**Kick-off: strain wave gear reducer for rental robot arms**

Our customer rents robot arms to small factories, often for a week at a time. The arms travel in vans, get set up by strangers and run hard. They need one compact strain wave reducer for the main joints, 3,000 a year, that their own workshop can open, clean, fit with new wearing parts and close again.

**Performance**
- Ratio 120 to 1, 67 N m rated, 167 N m peak, up to 5,600 rpm at the input.
- The reducer carries the arm itself: 200 N m of tilting moment at the output.
- Backlash at the output no more than 20 arcsec.
- 6,000 hours between overhauls at rated torque and 2,000 rpm input, starting and reversing all day.

**Fit**
- Link side: centred on 110 mm h7 in a recess 8 mm deep, twelve M4 bolts on a 102 mm circle.
- Fixed side: centred on 85 mm h6, sixteen M4 bolts on a 77 mm circle, entered from the motor side.
- Motor: 14 mm shaft with a 5 mm key, 1 N m continuous and 2.5 N m peak. Its shaft carries the input and takes its thrust. After a field swap it may sit 0.2 mm off the reducer's axis.
- No more than 45 mm long and 1.5 kg. Cables run outside.

**Surroundings**
Dusty workshops. The arm's housings cover both end faces, but where the output turns against the fixed side the reducer must keep its own grease in and dust out.

**Money and making**
Works cost should be about 380 euros. We are a precision gear and bearing shop. Our finest hob is module 0.3, and our grinders do round and flat work only. Please plan around both, as there is no budget for new machines.

The designer's answer:

**What the joint asks for**

At 5,600 rpm in, the output turns at 46.7 rpm. Taking 70% efficiency, the motor must give 67 / (120 × 0.7) = 0.8 N m at rated load and 2.0 N m at peak, against the 1 and 2.5 N m it has. The flexible gear is bent twice per input turn: 6,000 h × 60 × 2,000 × 2 = 1.4 thousand million cycles. Bending therefore has to stay well inside the fatigue limit.

For 120 to 1 with the outer toothed ring fixed, I take 240 teeth on the flexspline and 242 on the circular spline. Each input turn sets the output back two teeth.

**Fitting gear and bearing between two bolt circles**

| Choice | Option | At the brief's limits | Result |
|---|---|---|---|
| Flexspline | Cup, with a disc out to the 102 mm circle | A 6 mm steel disc adds about 0.37 kg net: 1.68 kg | Too heavy. Aluminium passes, but is still an extra piece and joint |
| | Hat, with its brim on the 102 mm circle | 1.31 kg, 39 mm long | Taken |
| Output bearing | Two rows of 6 mm balls | About 6 mm longer: 45 mm, no slack, and four grooves to grind | Loses |
| | Bought crossed roller bearing in two carriers | Four rings and their seats instead of two | Loses on cost |
| | Crossed rollers running in our own two rings | One groove in each ring | Taken |
| Filling the bearing | Outer ring split through the groove | Preload depends on how a field fitter tightens the link bolts | Loses |
| | Whole ring with a plugged loading hole | Preload is set by grinding and roller grade | Taken |
| Teeth | Module 0.3, hobbed | 242 × 0.3 = 72.6 mm pitch diameter; the bolt holes begin at 77 − 4.5 = 72.5 mm | Impossible |
| | Module 0.2625, broached | 63 mm flexspline pitch diameter | Taken |

The bearing surrounds the flexspline's tube, which keeps the unit short. Since cables run outside, the motor hub may fill the middle.

**A wall that bends and still carries torque**

The tube is 0.35 mm thick, the diaphragm 0.3 mm and the wall under the teeth about 0.6 mm. The weakest section for torque is the bend between tube and diaphragm: 167,000 / (2π × 31.6² × 0.31) = 86 MPa of shear. The wave adds an estimated 150 MPa of bending there, still to be tested. A thicker wall would lower the first and raise the second. Tempered 42CrMo4 yields in shear near 500 MPa; whether it bears both together for all those cycles has to be worked out before release.

The cam lifts the wall 0.23 mm over the balls. Because the tube cones, the teeth move 0.18 mm at the rear and 0.27 mm at the front. They engage 0.31 to 0.40 mm deep on the long axis, and on the short axis the tips clear by only 0.05 mm at the rear. The flanks' face arcs follow these paths, so that they touch along the whole face with slight preload.

**Broaching a hat**

A long ring broach cannot pass the brim. The tube is 62.0 mm outside and the tooth roots lie at about 62.5 mm, so a short broach can run out over the tube. There are 16.7 mm from the foot of the ramp behind the teeth to the diaphragm, so the cut is shared among five short broaches. The circular spline is open at both ends and is broached right through.

**A motor that sits off centre**

A cam fixed to the shaft would carry a 0.2 mm offset straight into teeth with 0.05 mm to spare. The cam therefore floats 0.3 mm each way on the hub and is driven through an Oldham slider. Its lugs have 0.03 mm of play in each slot, with the slider picked to suit: 2 × 0.03 / 17.75 / 120 gives 6 arcsec at the output. At peak each lug carries 2.0 / (2 × 0.01675) = 60 N.

**Carrying the arm**

Forty-two rollers, 6 × 5.8 mm, stand alternately crossed on an 84.8 mm circle. Static capacity to ISO 76 is 44 × 0.95 × 42 × 4.87 × 4.24 = 36 kN. A 200 N m moment is equivalent to 2 × 200 / 0.0848 = 4.7 kN, a factor of 7.6. To ISO 281 it carries about 22 kN for a million turns, so it lasts (22 / 4.7)^(10/3) = 170 million at this load; 6,000 h take 6 million.

With 4 kN of clamp per M4 bolt and friction of 0.15, the link joint holds 12 × 4,000 × 0.15 × 0.051 = 367 N m and the fixed joint about 370 N m. At 200 N m of tilting the most loaded link bolt sees 4 × 200 / (12 × 0.102) = 0.65 kN, and the fixed joint's bolts the same, well under their clamp.

**How each piece is made**

| Piece | Material | Process | What that asks of the shape |
|---|---|---|---|
| Inner and outer ring | 100Cr6 | Forged, turned, drilled, raceway hardened, ground | Wheel relief at the groove's apex |
| Loading plug | 100Cr6 | Turned, nose hardened, raceway ground in its ring | Pinned in one position |
| Roller spacer | PA6 | Injection moulded | Parting through the web |
| Circular spline | Ductile iron, tempered | Sand cast, turned, broached, ground | Through bore |
| Flexspline | 42CrMo4 | Forged, turned, drilled, broached, pilot ground, tumbled | Broach run-out over the tube |
| Cam | C45 | Turned, oval milled | No ground oval |
| Slider | 42CrMo4 | Turned, milled, hardened, lugs ground | Straight, open flanks |
| Hub | C45 | Turned, milled, keyway broached | Keyway right through |
| Thrust washer | Spring steel | Laser-cut from strip | Flat |

Bought parts are the rollers, the 45.2 × 61.3 × 9 flexible bearing, an 84 × 95 × 5 shaft seal, two O-rings, the plug's pull dowel, circlip, screws and grease. The flexible bearing comes with 0.03 to 0.04 mm of radial clearance, which its press fit on the cam takes up. There are no cables or hoses.

**Building it, and opening it again**

1. Nest the rings, feed rollers and spacers through the 9 mm hole, then fit plug and pin.
2. Press in the seal. Fit the O-ring and circular spline, with four M3 screws.
3. Fit the second O-ring and the flexspline from the rear, with four M3 screws.
4. Press the flexible bearing on the cam. Stack hub, slider, cam, washer and circlip, grease, and push the set in from the motor side.

The M3 screws hold the unit together off the arm; the host's M4 bolts carry the load. Overhaul runs backwards. The flexspline's brim covers the pin, so the pin cannot creep out in service. Pin and plug both have pull threads.

**Against the brief**

| Target | Verdict |
|---|---|
| 120 to 1 | Met: 240 / 2 |
| 67 and 167 N m | Not met: shear and bolted joints hold, but tooth pressure is too high; new teeth and fatigue to be tested |
| 5,600 rpm | To be tested for heat |
| Motor torque | 0.8 and 2.0 N m at an assumed 70% efficiency; to be tested |
| 200 N m tilting | Met, static factor 7.6 |
| Backlash 20 arcsec | Coupling gives 6, and a loose key up to 0.045 / 9 / 120, or 9 more, so the key must be picked too; whole unit to be tested |
| 6,000 h | Not met with the present teeth; to be tested with new ones. The flexible bearing's life, over 720 million turns, is still to be calculated |
| 45 mm, 1.5 kg | Met: 39 mm; 1.31 kg estimated |
| Link and fixed-side interfaces | Met: 110 h7, 4.7 mm of it in the recess, twelve M4 holes on 102; 85 h6, sixteen on 77 |
| Motor shaft | Met for bore and keyway; the hub has no axial fixing of its own, so the shaft must clamp it between a shoulder and an end screw, which the customer has yet to confirm |
| Shaft 0.2 mm off | Not met at the limits: 0.3 mm float as drawn, but general tolerances can leave (26.5 − 26.2) / 2 = 0.15 mm; hub barrel and the bores of cam and slider need closer ones |
| Grease in, dust out | Lip seal, two O-rings and sealant at the plug; to be tested |
| Workshop overhaul | Met for access, with matched sets; preload after new rollers to be tested |
| Hob and grinder limits | Met: broached teeth, milled oval |
| 380 euros | Not costed; to be added up for 3,000 a year ahead of release. Served by the integral raceways, cast circular spline, unhardened cam and hub, and laser-cut washer |

The teeth are the weakest point. Contact pressure at rated torque is estimated at 1,270 MPa, about twice the 650 MPa or so that the tempered iron bears for long life, and new flanks may see more until they run in. At peak it rises to 1,270 × √(167 / 67) = 2,005 MPa. The model below still has these teeth, and must not be released until both splines have flanks that nest more closely, with about (1,270 / 650)² = 3.8 times the effective radius of curvature where they touch. Whether such flanks still clear each other on the way in and out of mesh, share the load among as many teeth, and bear the 650 × √(167 / 67) = 1,026 MPa that is left at peak has to be worked out before new broaches are ordered. Shocks above 167 N m are not covered, so the arm needs a torque limit. Plug and ring, the two splines, flexspline and wave generator, and slider, hub and cam are matched, so spares come as sets. Raceways, teeth and oval need their own gauges.

design.py (build123d, millimetres) builds the pieces and their assembly, and ends with product, the parts list, where each made piece names the folder of its shop programs. Its other words: bodies: what moves as one, the first standing still; joins: how the copies of a body hold; joints: a tree, each at 0 in the pose drawn; flexible: thin and springy; couples: gears, screws, belts and cables; order: each copy with the way it comes from, and how far; show: about six seconds of the product at work; teeth: the notes of a comb; stands: false if it is held, hung or bolted down; mounted: what a wall, door or bench holds; hosted: borne by the machine named in part_of; bends: pressed aside as the other moves; part_of: the larger machine; in_place: wound, tied or threaded where it sits; yearly: how many are made in a year; spec: the ratings, loads, sizes and flows of such a product; aside: pushed off its place meanwhile; tolerances: datums, sizes and fits that matter, by piece.

FILE: design.py
"""Strain wave reducer, hat type, size 25, 120 to 1: 67 N m rated, 167 N m peak, 5600 rpm at the input.

Every ring is built about its own Z axis. Heights (_Z) run from the unit's rear face to the input side.
"""
import math

from build123d import *


# Mounting faces
UNIT_D = 110
OUTER_PCD, OUTER_HOLES = 102, 12
OUTER_HOLE_ANGLE = 180 / OUTER_HOLES  # the loading hole, on +X, lies midway between two bolt holes
SPLINE_PCD, SPLINE_HOLES = 77, 16
M4, M4_CLEAR, M4_CORE = 4, 4.5, 3.3
M3, M3_CLEAR, M3_CORE = 3, 3.4, 2.5
DRILL_POINT = 140
EDGE = 0.3  # edge break
LEAD = 0.5  # lead-in
CORNER_R = 0.5  # in the seats of hardened rings
CORD, CORD_ROOM = 1, 0.75  # O-ring cord, and the height that it is squeezed to

# Gearing
FLEX_TEETH, SPLINE_TEETH = 240, 242
RATIO = FLEX_TEETH / (SPLINE_TEETH - FLEX_TEETH)
PITCH_D = 63  # of the flexspline
MODULE = PITCH_D / FLEX_TEETH
# Both splines have one tooth: a straight flank up to the pitch line, then a face arc, between a round root and a round tip.
FLANK_ANGLE, FLANK_L, FACE_R, FACE_SWEEP = 9, 0.09, 0.25, 40
# The cam lifts the wall by WAVE over the balls, and the tube cones: 0.18 at the teeth's rear ends, 0.27 at their front ends.
# The face arcs follow the envelope of all these paths, so that the flanks meet along their whole length, with up to 0.003
# of preload: the front ends on the long axis, the rear ends 28 degrees from it. The teeth engage 0.31 to 0.40 deep.
WAVE = 0.23
BLANK_OVER = 0.22  # the blanks stand so far over the pitch line; the tips are cut with the flanks
FLEX_BLANK_D = PITCH_D + 2 * BLANK_OVER
SPLINE_BLANK_BORE = MODULE * SPLINE_TEETH - 2 * BLANK_OVER

# Flexspline
RIM_D = UNIT_D - 0.4  # the driven link's recess passes over it to the outer ring's register
RIM_T, RIM_BORE = 3.3, 90
RIM_PILOT_D, RIM_PILOT_H = 94, 3  # H5/h5 in the outer ring, 0 to 0.03 of play
DIAPHRAGM_Z = RIM_T + RIM_PILOT_H
DIAPHRAGM_T, TUBE_T = 0.3, 0.35  # thin, so that the wave bends them with about 150 MPa
BEND_R, RIM_FILLET = 2, 1.5
FLEX_BORE = 61.3
FLEX_L = 35.5
TEETH_W, TEETH_RAMP = 10, 2.5
RIM_SCREWS, RIM_SCREW_PCD, RIM_SCREW_ANGLE = 4, 100, 30
RIM_CBORE_D, RIM_CBORE_DEPTH = 6.5, 1.8
RIM_SCREW_L = 6

# Crossed roller bearing, 36 kN static
OUTER_W, INNER_W = 20.7, 18.7
OUTER_Z, INNER_Z = RIM_T, DIAPHRAGM_Z + 1
RACE_Z, ROLLER_PCD = 13, 84.8
ROLLERS, ROLLER_D, ROLLER_L = 42, 6, 5.8
RACE_DEPTH = ROLLER_D / math.sqrt(2)  # from the roller circle to the apex of either groove
RELIEF_W, RELIEF_DEPTH = 0.8, 4.4  # room for the wheel and for grease at each apex
OUTER_BORE, INNER_D = 85.6, 84
INNER_BORE = 67  # H5/h5 on the circular spline's spigot, 0 to 0.026 of play
RECESS_DEPTH = RIM_PILOT_H + CORD_ROOM
RIM_THREAD, RIM_DRILL = 5.5, 7  # depths of the M3 holes in the outer ring
INNER_THREAD, INNER_DRILL = 7, 8.5  # depths of the M4 and M3 holes in the inner ring
CORD_STEP_D = 69.8
SEAL_D = 95  # H8 seat of an 84 x 95 x 5 shaft seal
SEAL_W, SEAL_WALL, SEAL_LIP_Z, SEAL_SPRING_D = 5, 1.2, 1.4, 1.2
SEAL_RIM_W, SEAL_RIM_H = 1.2, 0.3
SEAL_LEAD, SEAL_LEAD_ANGLE = 1, 20
SEAL_POCKETS, SEAL_POCKET_PCD, SEAL_POCKET = 18, 89, (1.8, 5.5, 0.4)  # across, along, deep
SPACER_D, SPACER_T, SPACER_HOLE = 5.3, 1.6, 3
SPACER_WEB, SADDLE_R = 0.28, 3.1  # the rollers' axes are 6.32 apart: with every saddle bedded, the train has 1.7 of play
PLUG_D, PLUG_PLAY, PLUG_SINK = 9, 0.005, 0.3  # H6/g5
PLUG_END = UNIT_D / 2 - PLUG_SINK
PULL_THREAD, PULL_DRILL = 2.8, 3.7  # depths of the M3 hole by which the plug is set and drawn
PIN_D, PIN_L, PIN_AT, PIN_SINK, PIN_DRILL = 4, 16, 51, 0.2, 17.2
PIN_SEAT = 3.99  # ground through ring and plug together, and tight in both
PIN_THREAD_D, PIN_CORE, PIN_THREAD, PIN_BORE, PIN_FLAT = 2.5, 2.05, 4.5, 6, 0.1  # pull thread and air flat

# Circular spline
SPLINE_D = 85
SPLINE_W = 10
SPLINE_Z = INNER_Z + INNER_W
SPIGOT_H = 3
SPLINE_SCREWS, SPLINE_CBORE_D = 4, 6
SPLINE_SCREW_L, SPLINE_CBORE_DEPTH = 12, 3.3
SPLINE_HOLE_ANGLE = 180 / SPLINE_HOLES  # each screw stands midway between two bolt holes

# Flexible bearing, 45.2 x 61.3 x 9
CAM_D, CAM_FIT = 45.2, 0.03  # the inner race is so much tight on the cam, within 0.01
BEARING_PLAY = 0.03, 0.04  # radial clearance as bought, the lower half of C4: the fit on the cam takes it up
BALL_Z, BALLS, BALL_D = 30.5, 23, 5.556
BALL_PCD = (CAM_D + FLEX_BORE) / 2
OUTER_RACE_W, INNER_RACE_W, GROOVE_DEPTH = 9, 6.4, 0.4
CAGE_WALL, CAGE_PAST, POCKET_D = 2.2, 1.2, 5.7
GREASE_D, GREASE_CROWN = 59, 0.4

# Wave generator
FLOAT = 0.3  # of the cam on the hub, each way
HUB_D = 26
HUB_L, HUB_Z = 19, 20
HUB_BORE, KEY_W, KEY_ACROSS = 14, 5, 16.3  # H7 bore and DIN 6885 keyway, JS9, for a 14 mm motor shaft
FLANGE_D, FLANGE_T = 36, 3.5
SLOT_W, SLOT_R = 6, 1.7
NOTCH_FROM = 13.1
WEB_T, KEEPER_D, KEEPER_T = 3, 53, 1
LUG_BORE, LUG_H, LUG_PLAY = 31, 2.5, 0.03
LUG_AT = (LUG_BORE + FLANGE_D) / 4
SLIDER_Z = HUB_Z + FLANGE_T + WEB_T / 2
CAM_Z = SLIDER_Z + WEB_T / 2
CAM_W = BALL_Z + INNER_RACE_W / 2 - CAM_Z
CAM_SHOULDER_D, CAM_SHOULDER_T = 47.5, CAM_W - INNER_RACE_W
CAM_SLOT_L, CAM_SLOT_DEPTH = 42, 3
KIDNEY_PCD, KIDNEY_W, KIDNEY_DEPTH, KIDNEY_ANGLE = 35, 6, 2, 110
WASHER_D = 35
WASHER_T, WASHER_PLAY = 0.91, 0.3  # 20 gauge strip
WASHER_Z = CAM_Z + CAM_W
CLIP_GROOVE_D, CLIP_GROOVE_W, CLIP_T = 24.9, 1.3, 1.2  # DIN 471, 26 x 1.2
CLIP_BACK, CLIP_TAPER, CLIP_LUG, CLIP_EYE = 3.1, 0.6, 4.4, 2
CLIP_GAP_ANGLE, CLIP_EYE_ANGLE, CLIP_LUG_ANGLE, CLIP_FOOT_ANGLE = 10.5, 21.5, 30, 40  # each way from the middle of the gap
END_PLAY = 0.15
CLIP_Z = WASHER_Z + WASHER_T + END_PLAY

# Screws: head diameter, head height, key, depth of the socket
CAP_HEAD = 5.5, 3, 2.5, 1.6  # ISO 4762, M3
BUTTON_HEAD = 5.7, 1.65, 2, 1.1  # ISO 7380, M3

SPLINE_ANGLE, CAM_ANGLE, CLIP_ANGLE, SEAL_ANGLE = 8, 48, 260, 5
KEY_ANGLE = CAM_ANGLE - 90
PLUG_ANGLE = 255

UP = (Align.CENTER, Align.CENTER, Align.MIN)
DOWN = (Align.CENTER, Align.CENTER, Align.MAX)


def polar(radius, degrees):
    return radius * math.cos(math.radians(degrees)), radius * math.sin(math.radians(degrees))


def section(*corners):
    """A ring's half section from (radius, height) corners; a third number chamfers that corner, a negative one rounds it."""
    with BuildSketch(Plane.XZ) as half:
        Polygon(*[corner[:2] for corner in corners], align=None)
        for radius, height, size in (corner for corner in corners if len(corner) == 3):
            (chamfer if size > 0 else fillet)(half.vertices().sort_by_distance((radius, height))[0], abs(size))
    return half.sketch


def raceway(land_d, height):
    """Corners of a 90 degree groove with its relief, rising, in a ring whose land has that diameter."""
    way = math.copysign(1, land_d - ROLLER_PCD)
    mouth = RACE_DEPTH - abs(land_d - ROLLER_PCD) / 2
    flank = [(land_d / 2, mouth), (ROLLER_PCD / 2 + way * (RACE_DEPTH - RELIEF_W / 2), RELIEF_W / 2), (ROLLER_PCD / 2 + way * RELIEF_DEPTH, RELIEF_W / 2)]
    return [(r, height - z) for r, z in flank] + [(r, height + z) for r, z in reversed(flank)]


def point_length(d):
    return d / 2 / math.tan(math.radians(DRILL_POINT / 2))


def blind_hole(d, depth, thread_d=None, thread_depth=0):
    """A drilled hole that runs down from z = 0 and ends in the drill's point, with its thread."""
    mouth = [(thread_d / 2, 0), (thread_d / 2, -thread_depth), (d / 2, -thread_depth)] if thread_d else [(d / 2, 0)]
    with BuildPart() as hole:
        revolve(section((0, 0), *mouth, (d / 2, -depth), (0, -depth - point_length(d))), Axis.Z)
    return hole.part


def toothed_disc(teeth, way, start=0):
    """A disc bounded by so many teeth, which point outward (1) or inward (-1); the first stands at the start angle."""
    pitch_point, rise = Vector(polar(MODULE * teeth / 2, -90 / teeth)), Vector(polar(1, 90 - way * (90 - FLANK_ANGLE)))
    with BuildLine() as tooth:
        flank = Line(pitch_point - rise * FLANK_L, pitch_point)
        face = JernArc(pitch_point, rise, FACE_R, way * FACE_SWEEP)
        mirror([flank, face], Plane.XZ)
        crest, foot = face @ 1, flank @ 0
        TangentArc(crest, (crest.X, -crest.Y), tangent=face % 1)
        TangentArc((foot.X, -foot.Y), foot.rotate(Axis.Z, 360 / teeth), tangent=(-rise.X, rise.Y))
    with BuildSketch() as disc:
        make_face([edge.rotate(Axis.Z, start + 360 * k / teeth) for k in range(teeth) for edge in tooth.edges()])
    return disc.sketch


def flex_teeth():
    return toothed_disc(FLEX_TEETH, 1)


def spline_bore():
    """The toothed bore of the circular spline, with a gap at each end of the long axis."""
    return toothed_disc(SPLINE_TEETH, -1, CAM_ANGLE - SPLINE_ANGLE + 180 / SPLINE_TEETH)


def oval(d):
    """Long and short half axes of a ring of that diameter when the cam has bent it."""
    return d / 2 + WAVE, d / 2 - WAVE


def make_outer_ring():
    land = OUTER_BORE / 2
    seal_floor = OUTER_W - SEAL_W
    with BuildPart() as ring:
        revolve(section((RIM_PILOT_D / 2, 0, EDGE), (UNIT_D / 2, 0, EDGE), (UNIT_D / 2, OUTER_W, LEAD), (SEAL_D / 2, OUTER_W, EDGE), (SEAL_D / 2, seal_floor, -CORNER_R),
                        (land, seal_floor), *raceway(OUTER_BORE, RACE_Z - OUTER_Z)[::-1], (land, RECESS_DEPTH), (RIM_PILOT_D / 2, RECESS_DEPTH, -CORNER_R)), Axis.Z)
        with Locations((0, 0, OUTER_W)), PolarLocations(OUTER_PCD / 2, OUTER_HOLES, OUTER_HOLE_ANGLE):
            CounterSinkHole(M4_CLEAR / 2, M4_CLEAR / 2 + EDGE / 2, counter_sink_angle=90)
        with PolarLocations(RIM_SCREW_PCD / 2, RIM_SCREWS, RIM_SCREW_ANGLE):  # threads for the rim screws
            add(blind_hole(M3_CORE, RIM_DRILL, M3, RIM_THREAD), rotation=(180, 0, 0), mode=Mode.SUBTRACT)
        with Locations(Plane((UNIT_D / 2, 0, RACE_Z - OUTER_Z), z_dir=(1, 0, 0))):  # loading hole
            CounterSinkHole(PLUG_D / 2, PLUG_D / 2 + LEAD, depth=UNIT_D / 2, counter_sink_angle=90)
        with Locations(Location((PIN_AT, 0, 0), (180, 0, 0))):  # hole for the plug's pin, blind so that the front face stays whole
            add(blind_hole(PIN_SEAT, PIN_DRILL), mode=Mode.SUBTRACT)
            CounterSinkHole(PIN_SEAT / 2, PIN_SEAT / 2 + EDGE, depth=PIN_D, counter_sink_angle=90)
    return ring.part


def make_inner_ring():
    land, bore = INNER_D / 2, INNER_BORE / 2
    nose = land - SEAL_LEAD * math.tan(math.radians(SEAL_LEAD_ANGLE))
    with BuildPart() as ring:
        revolve(section((bore, 0, LEAD), (land, 0, EDGE), *raceway(INNER_D, RACE_Z - INNER_Z), (land, INNER_W - SEAL_LEAD), (nose, INNER_W),
                        (CORD_STEP_D / 2, INNER_W), (CORD_STEP_D / 2, INNER_W - CORD_ROOM), (bore, INNER_W - CORD_ROOM, EDGE)), Axis.Z)
        with Locations((0, 0, INNER_W)):
            with PolarLocations(SPLINE_PCD / 2, SPLINE_HOLES, SPLINE_HOLE_ANGLE):  # M4 for the host's bolts
                add(blind_hole(M4_CORE, INNER_DRILL, M4, INNER_THREAD), mode=Mode.SUBTRACT)
            with PolarLocations(SPLINE_PCD / 2, SPLINE_SCREWS):
                add(blind_hole(M3_CORE, INNER_DRILL, M3, INNER_THREAD), mode=Mode.SUBTRACT)
    return ring.part


def make_roller():
    with BuildPart() as roller:
        Cylinder(ROLLER_D / 2, ROLLER_L)
        chamfer(roller.edges().filter_by(GeomType.CIRCLE), EDGE)
    return roller.part


def make_roller_spacer():
    """A disc with a saddle in each face, square to each other, and a hole that holds grease."""
    saddle = SPACER_WEB / 2 + SADDLE_R
    with BuildPart() as spacer:
        Cylinder(SPACER_D / 2, SPACER_T)
        with Locations(*[Plane((0, 0, way * saddle), z_dir=(way, 1, 0)) for way in (1, -1)]):
            Cylinder(SADDLE_R, 2 * SPACER_D, mode=Mode.SUBTRACT)
        Hole(SPACER_HOLE / 2)
    return spacer.part


def make_loading_plug():
    """Closes the loading hole. Its piece of raceway is ground with the ring's, pinned in place. It lies along X, with the bearing's centre as its origin."""
    tip = OUTER_BORE / 2
    with BuildPart() as plug:
        with BuildSketch(Plane.YZ.offset(tip)):
            Circle((PLUG_D - PLUG_PLAY) / 2)
        extrude(amount=PLUG_END - tip)
        chamfer(plug.edges().sort_by(Axis.X)[-1], EDGE)
        revolve(section(*raceway(OUTER_BORE - EDGE, 0)), Axis.Z, mode=Mode.SUBTRACT)
        with Locations(Plane.YZ.offset(PLUG_END)):
            add(blind_hole(M3_CORE, PULL_DRILL, M3, PULL_THREAD), mode=Mode.SUBTRACT)
        with Locations((PIN_AT, 0)):
            Hole(PIN_SEAT / 2)
    return plug.part


def make_plug_pin():
    """A pull dowel, threaded at z = 0; its flat lets the air out of the blind hole."""
    with BuildPart() as pin:
        Cylinder(PIN_D / 2, PIN_L, align=UP)
        chamfer(pin.edges().filter_by(GeomType.CIRCLE), EDGE)
        add(blind_hole(PIN_CORE, PIN_BORE, PIN_THREAD_D, PIN_THREAD), rotation=(180, 0, 0), mode=Mode.SUBTRACT)
        with Locations((0, PIN_D - PIN_FLAT)):
            Box(PIN_D, PIN_D, PIN_L, align=UP, mode=Mode.SUBTRACT)
    return pin.part


def make_oil_seal():
    """Rubber-covered case, sprung lip toward the rollers at z = 0, dust lip, raised rim and moulded pockets on the air side."""
    shaft, case, back = INNER_D / 2, SEAL_D / 2, SEAL_W - SEAL_RIM_H
    lip, web = shaft + SEAL_WALL, back - SEAL_WALL
    with BuildPart() as seal:
        revolve(section((case - SEAL_WALL, 0), (case, 0, EDGE), (case, SEAL_W, EDGE), (case - SEAL_RIM_W, SEAL_W), (case - SEAL_RIM_W - SEAL_RIM_H, back),
                        (shaft, back), (shaft, back - EDGE), (shaft + LEAD, web), (shaft, SEAL_LIP_Z), (shaft + LEAD, LEAD), (lip, LEAD), (lip, web),
                        (case - SEAL_WALL, web)), Axis.Z)
        with Locations((0, 0, SEAL_LIP_Z)):
            Torus(lip + EDGE, SEAL_SPRING_D / 2)  # garter spring
        with Locations((0, 0, back)), PolarLocations(SEAL_POCKET_PCD / 2, SEAL_POCKETS):
            Box(*SEAL_POCKET, align=DOWN, mode=Mode.SUBTRACT)
    return seal.part


def make_circular_spline():
    spigot, bore = INNER_BORE / 2, SPLINE_BLANK_BORE / 2
    with BuildPart() as spline:
        revolve(section((bore, -SPIGOT_H, EDGE), (spigot, -SPIGOT_H, EDGE), (spigot, 0), (SPLINE_D / 2, 0, EDGE), (SPLINE_D / 2, SPLINE_W, EDGE), (bore, SPLINE_W)), Axis.Z)
        with Locations((0, 0, SPLINE_W)):
            with PolarLocations(SPLINE_PCD / 2, SPLINE_HOLES, SPLINE_HOLE_ANGLE):
                Hole(M4_CLEAR / 2)
            with PolarLocations(SPLINE_PCD / 2, SPLINE_SCREWS):
                CounterBoreHole(M3_CLEAR / 2, SPLINE_CBORE_D / 2, SPLINE_CBORE_DEPTH)
        with BuildSketch(Plane.XY.offset(-SPIGOT_H)):
            add(spline_bore())
        extrude(amount=SPIGOT_H + SPLINE_W, mode=Mode.SUBTRACT)
    return spline.part


def make_flexspline():
    # Round, as it leaves the machines: in the unit the wave generator springs its toothed end into an oval
    bore, tube, tip = FLEX_BORE / 2, FLEX_BORE / 2 + TUBE_T, FLEX_BLANK_D / 2
    pilot, top = RIM_PILOT_D / 2, DIAPHRAGM_Z
    under, band = top - DIAPHRAGM_T, FLEX_L - TEETH_W
    with BuildPart() as flex:
        revolve(section((RIM_BORE / 2, 0, EDGE), (RIM_D / 2, 0, EDGE), (RIM_D / 2, RIM_T, EDGE), (pilot, RIM_T), (pilot, top, EDGE), (tube, top, -BEND_R),
                        (tube, band - TEETH_RAMP), (tip, band), (tip, FLEX_L, EDGE), (bore, FLEX_L, EDGE), (bore, under, -BEND_R - TUBE_T), (RIM_BORE / 2, under, -RIM_FILLET)), Axis.Z)
        with PolarLocations(OUTER_PCD / 2, OUTER_HOLES, OUTER_HOLE_ANGLE):
            Hole(M4_CLEAR / 2)
        with PolarLocations(RIM_SCREW_PCD / 2, RIM_SCREWS, RIM_SCREW_ANGLE), Locations(Rotation(180, 0, 0)):
            CounterBoreHole(M3_CLEAR / 2, RIM_CBORE_D / 2, RIM_CBORE_DEPTH)
        with BuildSketch(Plane.XY.offset(band - TEETH_RAMP)):  # cut straight by five short ring broaches, as the shop has no hob under module 0.3
            Circle(tip + 1)
            add(flex_teeth(), mode=Mode.SUBTRACT)
        extrude(amount=TEETH_RAMP + TEETH_W, mode=Mode.SUBTRACT)
    return flex.part


def make_cam():
    bore = HUB_D / 2 + FLOAT
    with BuildPart() as cam:
        Cylinder(CAM_SHOULDER_D / 2, CAM_SHOULDER_T, align=UP)
        with BuildSketch():
            Ellipse(*oval(CAM_D + CAM_FIT))  # finish-milled, as the shop grinds no oval
        extrude(amount=CAM_W)
        Hole(bore)
        front, rear = cam.faces().sort_by(Axis.Z)[-1], cam.faces().sort_by(Axis.Z)[0]
        chamfer(front.edges() + rear.inner_wires()[0].edges(), EDGE)
        with BuildSketch():  # slot for the slider's lugs, on the long axis
            RectangleRounded(CAM_SLOT_L, SLOT_W, SLOT_R)
        extrude(amount=CAM_SLOT_DEPTH, mode=Mode.SUBTRACT)
        with BuildSketch():  # kidney pockets keep the input's inertia low, and leave the cam solid under the balls
            for side in (90, 270):
                SlotArc(Edge.make_circle(KIDNEY_PCD / 2, start_angle=side - KIDNEY_ANGLE / 2, end_angle=side + KIDNEY_ANGLE / 2), KIDNEY_W)
        extrude(amount=KIDNEY_DEPTH, mode=Mode.SUBTRACT)
    return cam.part


def make_slider():
    """The floating piece of the Oldham coupling; its thin rim keeps the ball cage in."""
    bore, web, keeper = HUB_D / 2 + FLOAT, WEB_T / 2, KEEPER_T / 2
    with BuildPart() as slider:
        revolve(section((bore, -web, EDGE), (FLANGE_D / 2, -web), (FLANGE_D / 2, -keeper), (KEEPER_D / 2, -keeper), (KEEPER_D / 2, keeper),
                        (FLANGE_D / 2, keeper), (FLANGE_D / 2, web), (bore, web, EDGE)), Axis.Z)
        for face, turn in ((Plane.XY, 0), (-Plane.XY, 90)):
            with BuildSketch(face.offset(web)):
                Circle(FLANGE_D / 2)
                Circle(LUG_BORE / 2, mode=Mode.SUBTRACT)
                Rectangle(FLANGE_D, SLOT_W - LUG_PLAY, rotation=turn, mode=Mode.INTERSECT)
            extrude(amount=LUG_H)
    return slider.part


def make_hub():
    bore, barrel, floor = HUB_BORE / 2, HUB_D / 2, CLIP_GROOVE_D / 2
    groove = CLIP_Z - HUB_Z
    with BuildPart() as hub:
        revolve(section((bore, 0, EDGE), (FLANGE_D / 2, 0, EDGE), (FLANGE_D / 2, FLANGE_T, EDGE), (barrel, FLANGE_T), (barrel, groove), (floor, groove),
                        (floor, groove + CLIP_GROOVE_W), (barrel, groove + CLIP_GROOVE_W), (barrel, HUB_L, EDGE), (bore, HUB_L, EDGE)), Axis.Z)
        with BuildSketch():  # notches for the slider's lugs
            with PolarLocations(NOTCH_FROM, 2):
                RectangleRounded(FLANGE_D / 2, SLOT_W, SLOT_R, align=(Align.MIN, Align.CENTER))
        extrude(amount=FLANGE_T, mode=Mode.SUBTRACT)
        Box(KEY_ACROSS - bore, KEY_W, HUB_L, align=(Align.MIN, Align.CENTER, Align.MIN), mode=Mode.SUBTRACT)
    return hub.part


def make_thrust_washer():
    with BuildPart() as washer:
        Cylinder(WASHER_D / 2, WASHER_T, align=UP)
        Hole((HUB_D + WASHER_PLAY) / 2)
    return washer.part


def make_circlip():
    """Sprung into its groove, with the gap on +X."""
    floor = CLIP_GROOVE_D / 2
    tip = floor + CLIP_LUG
    with BuildPart() as clip:
        with BuildSketch() as flat:
            with Locations((-CLIP_TAPER, 0)):
                Circle(floor + CLIP_BACK - CLIP_TAPER)  # off centre: the ring thins toward its lugs
            Polygon(polar(floor, -CLIP_FOOT_ANGLE), polar(tip + EDGE, -CLIP_LUG_ANGLE), (2 * tip, 0), polar(tip + EDGE, CLIP_LUG_ANGLE), polar(floor, CLIP_FOOT_ANGLE), align=None)
            Circle(tip, mode=Mode.INTERSECT)
            Circle(floor, mode=Mode.SUBTRACT)
            Polygon((0, 0), polar(2 * tip, -CLIP_GAP_ANGLE), polar(2 * tip, CLIP_GAP_ANGLE), align=None, mode=Mode.SUBTRACT)
            fillet(flat.vertices().filter_by(lambda corner: corner.X > 1), LEAD)
            with Locations(*[polar(floor + CLIP_LUG / 2 + EDGE, way * CLIP_EYE_ANGLE) for way in (-1, 1)]):
                Circle(CLIP_EYE / 2, mode=Mode.SUBTRACT)
        extrude(amount=CLIP_T)
    return clip.part


def ball_centres():
    """Where the balls lie on the oval, with its long axis on X."""
    return [polar(BALL_PCD / 2 + WAVE * math.cos(math.radians(2 * angle)), angle) for angle in (360 * k / BALLS for k in range(BALLS))]


def make_inner_race():
    """Oval, as it sits pressed on the cam."""
    with BuildPart() as race:
        with BuildSketch():
            Ellipse(*oval(BALL_PCD - BALL_D + 2 * GROOVE_DEPTH))
            Ellipse(*oval(CAM_D), mode=Mode.SUBTRACT)
        extrude(amount=INNER_RACE_W / 2, both=True)
        with BuildSketch(Plane.XZ), Locations((oval(BALL_PCD)[0], 0)):
            Circle(BALL_D / 2)
        sweep(path=Edge.make_ellipse(*oval(BALL_PCD)), mode=Mode.SUBTRACT)
    return race.part


def make_outer_race():
    # Round, like the flexspline that it turns with: in the unit the balls bend it oval
    land, side = (BALL_PCD + BALL_D) / 2 - GROOVE_DEPTH, OUTER_RACE_W / 2
    with BuildPart() as race:
        revolve(section((land, -side), (FLEX_BORE / 2, -side, EDGE), (FLEX_BORE / 2, side, EDGE), (land, side)), Axis.Z)
        Torus(BALL_PCD / 2, BALL_D / 2, mode=Mode.SUBTRACT)
    return race.part


def make_ball():
    with BuildPart() as ball:
        Sphere(BALL_D / 2)
    return ball.part


def cage_ring():
    with BuildSketch(Plane.XY.offset(-OUTER_RACE_W / 2)) as ring:
        Circle((BALL_PCD + CAGE_WALL) / 2)
        Circle((BALL_PCD - CAGE_WALL) / 2, mode=Mode.SUBTRACT)
    return ring.sketch


def make_ball_cage():
    """A crown that snaps over the balls from the rear."""
    with BuildPart() as cage:
        extrude(cage_ring(), amount=OUTER_RACE_W / 2 + CAGE_PAST)
        with PolarLocations(BALL_PCD / 2, BALLS):
            Cylinder(POCKET_D / 2, BALL_D, rotation=(0, 90, 0), mode=Mode.SUBTRACT)
    return cage.part


def make_grease():
    """The fill round the balls and the bead over the inner race."""
    land, race, side = (BALL_PCD + BALL_D) / 2 - GROOVE_DEPTH, INNER_RACE_W / 2, OUTER_RACE_W / 2
    with BuildPart() as grease:
        with BuildSketch(Plane.XZ):
            with BuildLine():
                Polyline((GREASE_D / 2, side), (land, side), (land, race), (CAM_D / 2, race))
                ThreePointArc((CAM_D / 2, race), (BALL_PCD / 2, side + GREASE_CROWN), (GREASE_D / 2, side))
            make_face()
        revolve(axis=Axis.Z)
        with BuildSketch():
            Circle(land)
            Ellipse(*oval(BALL_PCD - BALL_D + 2 * GROOVE_DEPTH), mode=Mode.SUBTRACT)
        extrude(amount=race, both=True)
        extrude(cage_ring(), amount=side + CAGE_PAST, mode=Mode.SUBTRACT)
        with Locations(*ball_centres()):
            Sphere(BALL_D / 2, mode=Mode.SUBTRACT)
    return grease.part


def o_ring(bore):
    with BuildPart() as ring:
        Torus((bore + CORD) / 2, CORD / 2)
    return ring.part


def make_spline_o_ring():
    return o_ring(INNER_BORE)


def make_rim_o_ring():
    return o_ring(RIM_PILOT_D - 2 * CORD)


def socket_screw(length, head, crown):
    """An M3 screw with a hexagon socket; crown is the radius of the head's top edge."""
    d, height, key, depth = head
    with BuildPart() as screw:
        revolve(section((0, -length), (M3 / 2, -length, EDGE), (M3 / 2, 0), (d / 2, 0), (d / 2, height, -crown), (0, height)), Axis.Z)
        with BuildSketch(Plane.XY.offset(height)):
            RegularPolygon(key / 2, 6, major_radius=False)
        extrude(amount=-depth, mode=Mode.SUBTRACT)
        with Locations((0, 0, height)):  # countersink at the socket's mouth
            Cone(key / 2 - EDGE, key / 2 + EDGE, 2 * EDGE, align=DOWN, mode=Mode.SUBTRACT)
    return screw.part


def make_spline_screw():
    return socket_screw(SPLINE_SCREW_L, CAP_HEAD, LEAD)


def make_rim_screw():
    return socket_screw(RIM_SCREW_L, BUTTON_HEAD, BUTTON_HEAD[1] - EDGE / 3)


STANCE = Location((0, 0, UNIT_D / 2), (90, 0, 0))
ROLLER_STEP = 360 / ROLLERS


def at(height, angle=0, radius=0):
    """A place in the unit: so high above the rear face, turned about the axis, and so far out."""
    return STANCE * Rot(0, 0, angle) * Pos(radius, 0, height)


def roller_place(k):
    return at(RACE_Z, PLUG_ANGLE + k * ROLLER_STEP, ROLLER_PCD / 2) * Rot(0, 45 * (-1) ** k, 0)


def spacer_place(k):
    """Bedded between two rollers, on the common normal of their axes."""
    half = math.radians(ROLLER_STEP / 2)
    radius, lean = ROLLER_PCD / 2 * math.cos(half) / (1 + math.sin(half) ** 2), math.degrees(math.atan(math.sin(half)))
    return at(RACE_Z, PLUG_ANGLE + (k + 0.5) * ROLLER_STEP, radius) * Rot(lean * (-1) ** k, 0, 0) * Rot(0, 90 * (k % 2), 0) * Rot(90, 0, 0)


if __name__ == "__main__":
    roller, spacer, ball = make_roller(), make_roller_spacer(), make_ball()
    spline_screw, rim_screw = make_spline_screw(), make_rim_screw()
    spline_seat = SPLINE_Z + SPLINE_W - SPLINE_CBORE_DEPTH
    assembly = Compound(children=[
        at(INNER_Z, SPLINE_ANGLE) * make_inner_ring(),  # Inner ring-1
        at(OUTER_Z, PLUG_ANGLE) * make_outer_ring(),  # Outer ring-1
        *[roller_place(k) * roller for k in range(ROLLERS)],  # Roller
        *[spacer_place(k) * spacer for k in range(ROLLERS)],  # Roller spacer
        at(RACE_Z, PLUG_ANGLE) * make_loading_plug(),  # Loading plug-1
        at(OUTER_Z + PIN_SINK, PLUG_ANGLE, PIN_AT) * make_plug_pin(),  # Plug pin-1
        at(OUTER_Z + OUTER_W - SEAL_W, SEAL_ANGLE) * make_oil_seal(),  # Oil seal-1
        at(SPLINE_Z - CORD_ROOM / 2) * make_spline_o_ring(),  # Spline O-ring-1
        at(SPLINE_Z, SPLINE_ANGLE) * make_circular_spline(),  # Circular spline-1
        *[at(spline_seat, SPLINE_ANGLE + 360 * k / SPLINE_SCREWS, SPLINE_PCD / 2) * spline_screw for k in range(SPLINE_SCREWS)],  # Spline screw
        at(OUTER_Z + RECESS_DEPTH - CORD_ROOM / 2) * make_rim_o_ring(),  # Rim O-ring-1
        at(0, PLUG_ANGLE) * make_flexspline(),  # Flexspline-1
        *[at(RIM_CBORE_DEPTH, PLUG_ANGLE + RIM_SCREW_ANGLE + 360 * k / RIM_SCREWS, RIM_SCREW_PCD / 2) * Rot(180, 0, 0) * rim_screw for k in range(RIM_SCREWS)],  # Rim screw
        at(HUB_Z, KEY_ANGLE) * make_hub(),  # Input hub-1
        at(SLIDER_Z, CAM_ANGLE) * make_slider(),  # Oldham slider-1
        at(CAM_Z, CAM_ANGLE) * make_cam(),  # Wave generator cam-1
        at(WASHER_Z) * make_thrust_washer(),  # Thrust washer-1
        at(CLIP_Z, CLIP_ANGLE) * make_circlip(),  # Circlip-1
        at(BALL_Z, CAM_ANGLE) * make_inner_race(),  # Flexible bearing inner race-1
        at(BALL_Z) * make_outer_race(),  # Flexible bearing outer race-1
        *[at(BALL_Z, CAM_ANGLE) * Pos(centre) * ball for centre in ball_centres()],  # Flexible bearing ball
        at(BALL_Z, CAM_ANGLE) * make_ball_cage(),  # Flexible bearing cage-1
        at(BALL_Z, CAM_ANGLE) * make_grease(),  # Grease-1
    ])


def copies(name, count):
    return [f"{name}-{k + 1}" for k in range(count)]


def loaded(copy, steps):
    """A roller or spacer goes in at the loading hole and is pushed so many roller pitches round the groove."""
    return {"put": [copy], "turn": {"at": CENTRE, "axis": FRONT, "angle": -steps * ROLLER_STEP}, "from": PLUG_WAY, "travel": 20}


def running(turns, seconds):
    """The input runs on to so many turns, and the train of rollers with it."""
    return {"move": {"input": 360 * turns, "rollers": -360 * turns / RATIO * TRAIN_SPEED}, "seconds": seconds, "steady": True}


CENTRE, FRONT, REAR = list(at(RACE_Z).position), [0, -1, 0], [0, 1, 0]
PLUG_WAY, ALONG_RACE = list(at(0, PLUG_ANGLE).x_axis.direction), at(0, PLUG_ANGLE).y_axis.direction
RACEWAY_LIMITS = {"size": [-0.005, 0.005], "run-out": 0.005, "ra": 0.2}  # both flanks, over gauge balls, to datums A and B
TEETH_LIMITS = {"size": [-0.01, 0.01], "run-out": 0.01, "ra": 0.8}  # over pins, to datums A and B
OVAL_LIMITS = {"size": [-0.01, 0.01], "form": 0.005, "ra": 0.8}  # on both axes of the cam
SADDLE_DEPTH = (SPACER_T - SPACER_WEB) / 2
FLEXIBLE_BEARING = f"flexible ball bearing 45.2 x 61.3 x 9 for a size 25 wave generator, radial clearance {BEARING_PLAY[0]} to {BEARING_PLAY[1]}"
BEARING_TURNING = ["Flexible bearing inner race-1", "Flexible bearing cage-1", *copies("Flexible bearing ball", BALLS)]
TRAIN_SPEED = (1 + ROLLER_D * math.cos(math.radians(45)) / ROLLER_PCD) / 2  # of the rollers' circle, to the outer ring's
TRAIN = [(f"{name}-{k + 1}", (k + half + ROLLERS / 2) % ROLLERS - ROLLERS / 2) for k in range(ROLLERS) for name, half in (("Roller", 0), ("Roller spacer", 0.5))]

product = {
    "name": "Strain wave reducer, hat type, size 25, 120 to 1",
    "yearly": 3000,
    "pieces": {
        "Inner ring": {"folder": "inner_ring", "material": "bearing steel 100Cr6", "finish": "ground steel"},
        "Outer ring": {"folder": "outer_ring", "material": "bearing steel 100Cr6", "finish": "ground steel"},
        "Roller": {"bought": "cylindrical bearing roller 6 x 5.8, 60 HRC, sorted in grades of 0.002", "material": "bearing steel", "finish": "ground steel", "grams": 1.28},
        "Roller spacer": {"folder": "roller_spacer", "material": "PA6", "finish": "white plastic"},
        "Loading plug": {"folder": "loading_plug", "material": "bearing steel 100Cr6", "finish": "ground steel"},
        "Plug pin": {"bought": "hardened pull dowel pin 4 m6 x 16 with M2.5 thread and air flat, steel, DIN 7979 D", "material": "hardened steel, 60 HRC", "finish": "ground steel", "grams": 1.4},
        "Oil seal": {"bought": "rotary shaft seal 84 x 95 x 5, type AS, nbr", "material": "rubber NBR", "finish": "black rubber", "grams": 15},
        "Spline O-ring": {"bought": "ORING 67x1", "material": "rubber NBR"},
        "Circular spline": {"folder": "circular_spline", "material": "ductile iron", "finish": "steel"},  # EN-GJS-900-2, tempered to 30 HRC
        "Spline screw": {"bought": f"ISO4762 M3x{SPLINE_SCREW_L}", "finish": "zinc steel"},
        "Rim O-ring": {"bought": "ORING 92x1", "material": "rubber NBR"},
        "Flexspline": {"folder": "flexspline", "material": "alloy steel 42CrMo4", "finish": "steel", "flexible": True},
        "Rim screw": {"bought": f"ISO7380 M3x{RIM_SCREW_L}", "finish": "zinc steel"},
        "Input hub": {"folder": "input_hub", "material": "steel C45", "finish": "steel"},
        "Oldham slider": {"folder": "oldham_slider", "material": "alloy steel 42CrMo4", "finish": "steel"},
        "Wave generator cam": {"folder": "wave_generator_cam", "material": "steel C45", "finish": "steel"},
        "Thrust washer": {"folder": "thrust_washer", "material": "spring steel", "finish": "steel"},
        "Circlip": {"bought": "shaft circlip DIN 471 26 x 1.2, groove 24.9 x 1.3", "material": "spring steel", "finish": "blackened spring steel", "grams": 2},
        "Flexible bearing inner race": {"bought": FLEXIBLE_BEARING, "material": "bearing steel", "finish": "ground steel", "grams": 11},
        "Flexible bearing outer race": {"bought": FLEXIBLE_BEARING, "material": "bearing steel", "finish": "ground steel", "grams": 20.5},
        "Flexible bearing ball": {"bought": FLEXIBLE_BEARING, "material": "bearing steel", "finish": "ground steel", "grams": 0.7},
        "Flexible bearing cage": {"bought": FLEXIBLE_BEARING, "material": "PA6-GF30", "finish": "beige plastic", "grams": 1.5},
        "Grease": {"bought": "lithium grease for strain wave gears, NLGI 2", "material": "lithium grease", "finish": "#f5f050 plastic", "grams": 3},  # 7 g more coat teeth, rollers and coupling
    },
    "bodies": {
        "frame": ["Inner ring-1", "Circular spline-1", "Spline O-ring-1", *copies("Spline screw", SPLINE_SCREWS)],
        # The outer race is only snug in the flexspline, and comes out with the wave generator
        "output": ["Outer ring-1", "Loading plug-1", "Plug pin-1", "Oil seal-1", "Rim O-ring-1", "Flexspline-1", "Flexible bearing outer race-1", *copies("Rim screw", RIM_SCREWS)],
        "rollers": [copy for copy, steps in TRAIN],  # each roller also spins
        # Slider and cam float on the hub, and balls and cage go round at 0.45 of its speed
        "wave generator": ["Input hub-1", "Oldham slider-1", "Wave generator cam-1", "Thrust washer-1", "Circlip-1", "Grease-1", *BEARING_TURNING],
    },
    "joins": [
        ["Plug pin-1", "Outer ring-1", "press"],
        ["Plug pin-1", "Loading plug-1", "press"],
        ["Oil seal-1", "Outer ring-1", "press"],  # drawn as fitted: free, its case is 0.3 larger and its lip 1.5 smaller
        ["Circlip-1", "Input hub-1", "snap"],
        ["Flexible bearing inner race-1", "Wave generator cam-1", "press"],
    ],
    "joints": [  # The unit is sold without motor, brake or encoder; the host's motor shaft carries the hub and takes its thrust.
        {"name": "input", "type": "hinge", "on": "frame", "moves": "wave generator", "at": list(at(BALL_Z).position), "axis": FRONT, "hosted": True},
        {"name": "output", "type": "hinge", "on": "frame", "moves": "output", "at": CENTRE, "axis": FRONT},
        {"name": "rollers", "type": "hinge", "on": "frame", "moves": "rollers", "at": CENTRE, "axis": FRONT},  # not free: the outer ring rolls it on at TRAIN_SPEED
    ],
    "couples": [  # Each turn of the cam rolls the two zones of mesh once round, and sets the flexspline back two teeth.
        # The cam acts through the flexible bearing, and the teeth that mesh are those of flexspline and circular spline
        {"follows": "output", "drive": "input", "ratio": -1 / RATIO, "between": ["Flexspline-1", "Wave generator cam-1"]},
    ],
    "bends": [["Flexspline-1", "Circular spline-1"]],  # drawn round, the tooth tips overlap by 0.13; in the unit the oval draws them clear on its short axis
    "order": [
        {"put": ["Inner ring-1"]},
        {"put": ["Outer ring-1"], "from": REAR, "travel": 25},
        # The rollers' grade is picked to suit the grooves, and sets a light preload.
        *[loaded(copy, steps) for copy, steps in sorted(TRAIN[1:], key=lambda item: -abs(item[1]))],
        # The last roller goes in with the train closed up both ways: its play opens the room.
        {"put": ["Roller-1"], "from": PLUG_WAY, "travel": 20, "aside": {"Roller spacer-1": list(ALONG_RACE * SADDLE_DEPTH), f"Roller spacer-{ROLLERS}": list(ALONG_RACE * -SADDLE_DEPTH)}},
        {"put": ["Loading plug-1"], "from": PLUG_WAY, "travel": 15},  # the ring's own, with a film of sealant, turned to its mark
        {"put": ["Plug pin-1"], "from": REAR, "travel": 20},
        {"put": ["Oil seal-1"], "from": FRONT, "travel": 10},  # lip greased, over a fitting sleeve
        {"put": ["Spline O-ring-1"], "from": FRONT, "travel": 5},
        {"put": ["Circular spline-1"], "from": FRONT, "travel": 10},
        {"put": copies("Spline screw", SPLINE_SCREWS), "from": FRONT, "travel": 20},  # 1.3 N m, with thread lock
        {"put": ["Rim O-ring-1"], "from": REAR, "travel": 5},
        # The splines are paired by their sizes over pins, in grades of 0.004, which sets the preload of the flanks.
        # The flexspline is gauged on the long axis with its own wave generator in it, and the two stay together.
        {"put": ["Flexspline-1"], "from": REAR, "travel": 37},  # the chamfered teeth spring it 0.13 oval as they enter
        {"put": copies("Rim screw", RIM_SCREWS), "from": REAR, "travel": 10},  # 0.9 N m, with thread lock
        {"group": "cam", "steps": [{"put": ["Wave generator cam-1"]}, {"put": ["Flexible bearing outer race-1", *BEARING_TURNING], "from": FRONT, "travel": 15}]},
        {"group": "wave generator", "steps": [
            {"put": ["Input hub-1"]},
            {"put": ["Oldham slider-1"], "from": FRONT, "travel": 20},  # picked to suit both slots, for 6 arcsec of backlash at the output or less
            {"put": ["@cam"], "from": FRONT, "travel": 15},
            {"put": ["Thrust washer-1"], "from": FRONT, "travel": 10},
            {"put": ["Circlip-1"], "from": FRONT, "travel": 10},
            {"put": ["Grease-1"], "in_place": "poured"},
        ]},
        {"put": ["@wave generator"], "from": FRONT, "travel": 25},
    ],
    "show": [running(2, 2), running(RATIO / 2, 5)],
    "stands": False,
    "mounted": ["Circular spline-1"],  # by the host's 16 M4 bolts; 12 more clamp the driven link to rim and outer ring
    "part_of": "robot joint",
    "spec": {
        "grams": 1310,
        "size": [UNIT_D, HUB_Z + HUB_L, UNIT_D],
        "rpm": 5600,
        "mates": [["Outer ring-1", f"PCD {OUTER_PCD}"], ["Circular spline-1", f"PCD {SPLINE_PCD}"]],
        "loads": [{"joint": "output", "newton_metres": 167}],
        "work": [{"drive": "input", "by": "motor", "out": "output", "travel": 360 / RATIO, "newtons": 67000, "rated": 800}],  # the host's motor, at 70% efficiency
    },
    "tolerances": {
        "Outer ring": {"general": "ISO 2768-fH", "raceway": RACEWAY_LIMITS, "datums": [[UNIT_D / 2 - 1, 0, 0], [0, RIM_PILOT_D / 2, RIM_PILOT_H / 2]], "features": [
            {"at": [0, UNIT_D / 2, OUTER_W / 2], "size": "h7", "position": 0.02, "ra": 0.8},
            {"at": [0, RIM_PILOT_D / 2, RIM_PILOT_H / 2], "size": "H5", "ra": 0.8},
            {"at": [0, SEAL_D / 2, OUTER_W - SEAL_W / 2], "size": "H8", "ra": 1.6},
            {"at": [PIN_AT, PLUG_D / 2, RACE_Z - OUTER_Z], "size": "H6", "ra": 0.8},
            {"at": [PIN_AT, PIN_SEAT / 2, RECESS_DEPTH], "size": "H6", "ra": 0.8}]},
        # The plug's raceway is gauged with the plug pinned in its ring.
        "Loading plug": {"general": "ISO 2768-fH", "raceway": RACEWAY_LIMITS, "datums": [[PIN_AT, (PLUG_D - PLUG_PLAY) / 2, 0]], "features": [
            {"at": [PIN_AT, (PLUG_D - PLUG_PLAY) / 2, 0], "size": "h5", "ra": 0.4},
            {"at": [PIN_AT, PIN_SEAT / 2, 0], "size": "H6", "ra": 0.8}]},
        "Inner ring": {"general": "ISO 2768-fH", "raceway": RACEWAY_LIMITS, "datums": [[0, INNER_D / 2 - 1, INNER_W], [0, INNER_BORE / 2, INNER_W / 2]], "features": [
            {"at": [0, INNER_BORE / 2, INNER_W / 2], "size": "H5", "ra": 0.8},
            {"at": [0, INNER_D / 2, INNER_W - SEAL_W], "size": "h8", "position": 0.02, "ra": 0.4}]},
        "Circular spline": {"general": "ISO 2768-fH", "teeth": TEETH_LIMITS, "datums": [[0, SPLINE_D / 2 - 1, 0], [0, INNER_BORE / 2, -SPIGOT_H / 2]], "features": [
            {"at": [0, INNER_BORE / 2, -SPIGOT_H / 2], "size": "h5", "ra": 0.8},
            {"at": [0, SPLINE_D / 2, SPLINE_W / 2], "size": "h6", "position": 0.02, "ra": 0.8}]},
        "Flexspline": {"general": "ISO 2768-fH", "teeth": TEETH_LIMITS, "datums": [[RIM_D / 2 - 1, 0, RIM_T], [0, RIM_PILOT_D / 2, RIM_T + RIM_PILOT_H / 2]], "features": [
            {"at": [0, RIM_PILOT_D / 2, RIM_T + RIM_PILOT_H / 2], "size": "h5", "ra": 0.8},
            {"at": [0, FLEX_BORE / 2, BALL_Z], "size": "H6", "position": 0.01, "ra": 0.4},
            {"at": [0, FLEX_BORE / 2 + TUBE_T, FLEX_L / 2], "size": "js7", "position": 0.02, "ra": 0.4},  # the tube's wall
            *[{"at": [0, SPLINE_PCD / 2, z], "place": 0.015, "ra": 0.4} for z in (DIAPHRAGM_Z, DIAPHRAGM_Z - DIAPHRAGM_T)],  # the diaphragm, with both sides of its bend
            {"at": [0, RIM_D / 2, RIM_T / 2], "size": "h9", "position": 0.1}]},
        "Wave generator cam": {"general": "ISO 2768-fH", "oval": OVAL_LIMITS, "datums": [[CAM_SLOT_L / 2 + 1, 0, 0], [0, HUB_D / 2 + FLOAT, CAM_W / 2]], "features": [
            *[{"at": [KIDNEY_PCD / 2, way * SLOT_W / 2, CAM_SLOT_DEPTH / 2], "place": 0.012} for way in (-1, 1)]]},
        "Oldham slider": {"general": "ISO 2768-fH", "datums": [[0, LUG_AT, WEB_T / 2], [0, HUB_D / 2 + FLOAT, 0]], "features": [
            *[{"at": [LUG_AT, way * (SLOT_W - LUG_PLAY) / 2, (WEB_T + LUG_H) / 2], "place": 0.005, "ra": 0.4} for way in (-1, 1)],
            *[{"at": [way * (SLOT_W - LUG_PLAY) / 2, LUG_AT, -(WEB_T + LUG_H) / 2], "place": 0.005, "ra": 0.4} for way in (-1, 1)]]},
        "Input hub": {"general": "ISO 2768-mK", "datums": [[0, LUG_AT, FLANGE_T], [0, HUB_BORE / 2, HUB_L / 2]], "features": [
            {"at": [0, HUB_BORE / 2, HUB_L / 2], "size": "H7", "ra": 0.8},
            *[{"at": [HUB_BORE / 2 + 1, way * KEY_W / 2, HUB_L / 2], "place": 0.0075} for way in (-1, 1)],  # keyway 5 JS9
            {"at": [KEY_ACROSS - HUB_BORE / 2, 0, HUB_L / 2], "place": 0.05},
            *[{"at": [LUG_AT, way * SLOT_W / 2, FLANGE_T / 2], "place": 0.012} for way in (-1, 1)]]},
    },
}
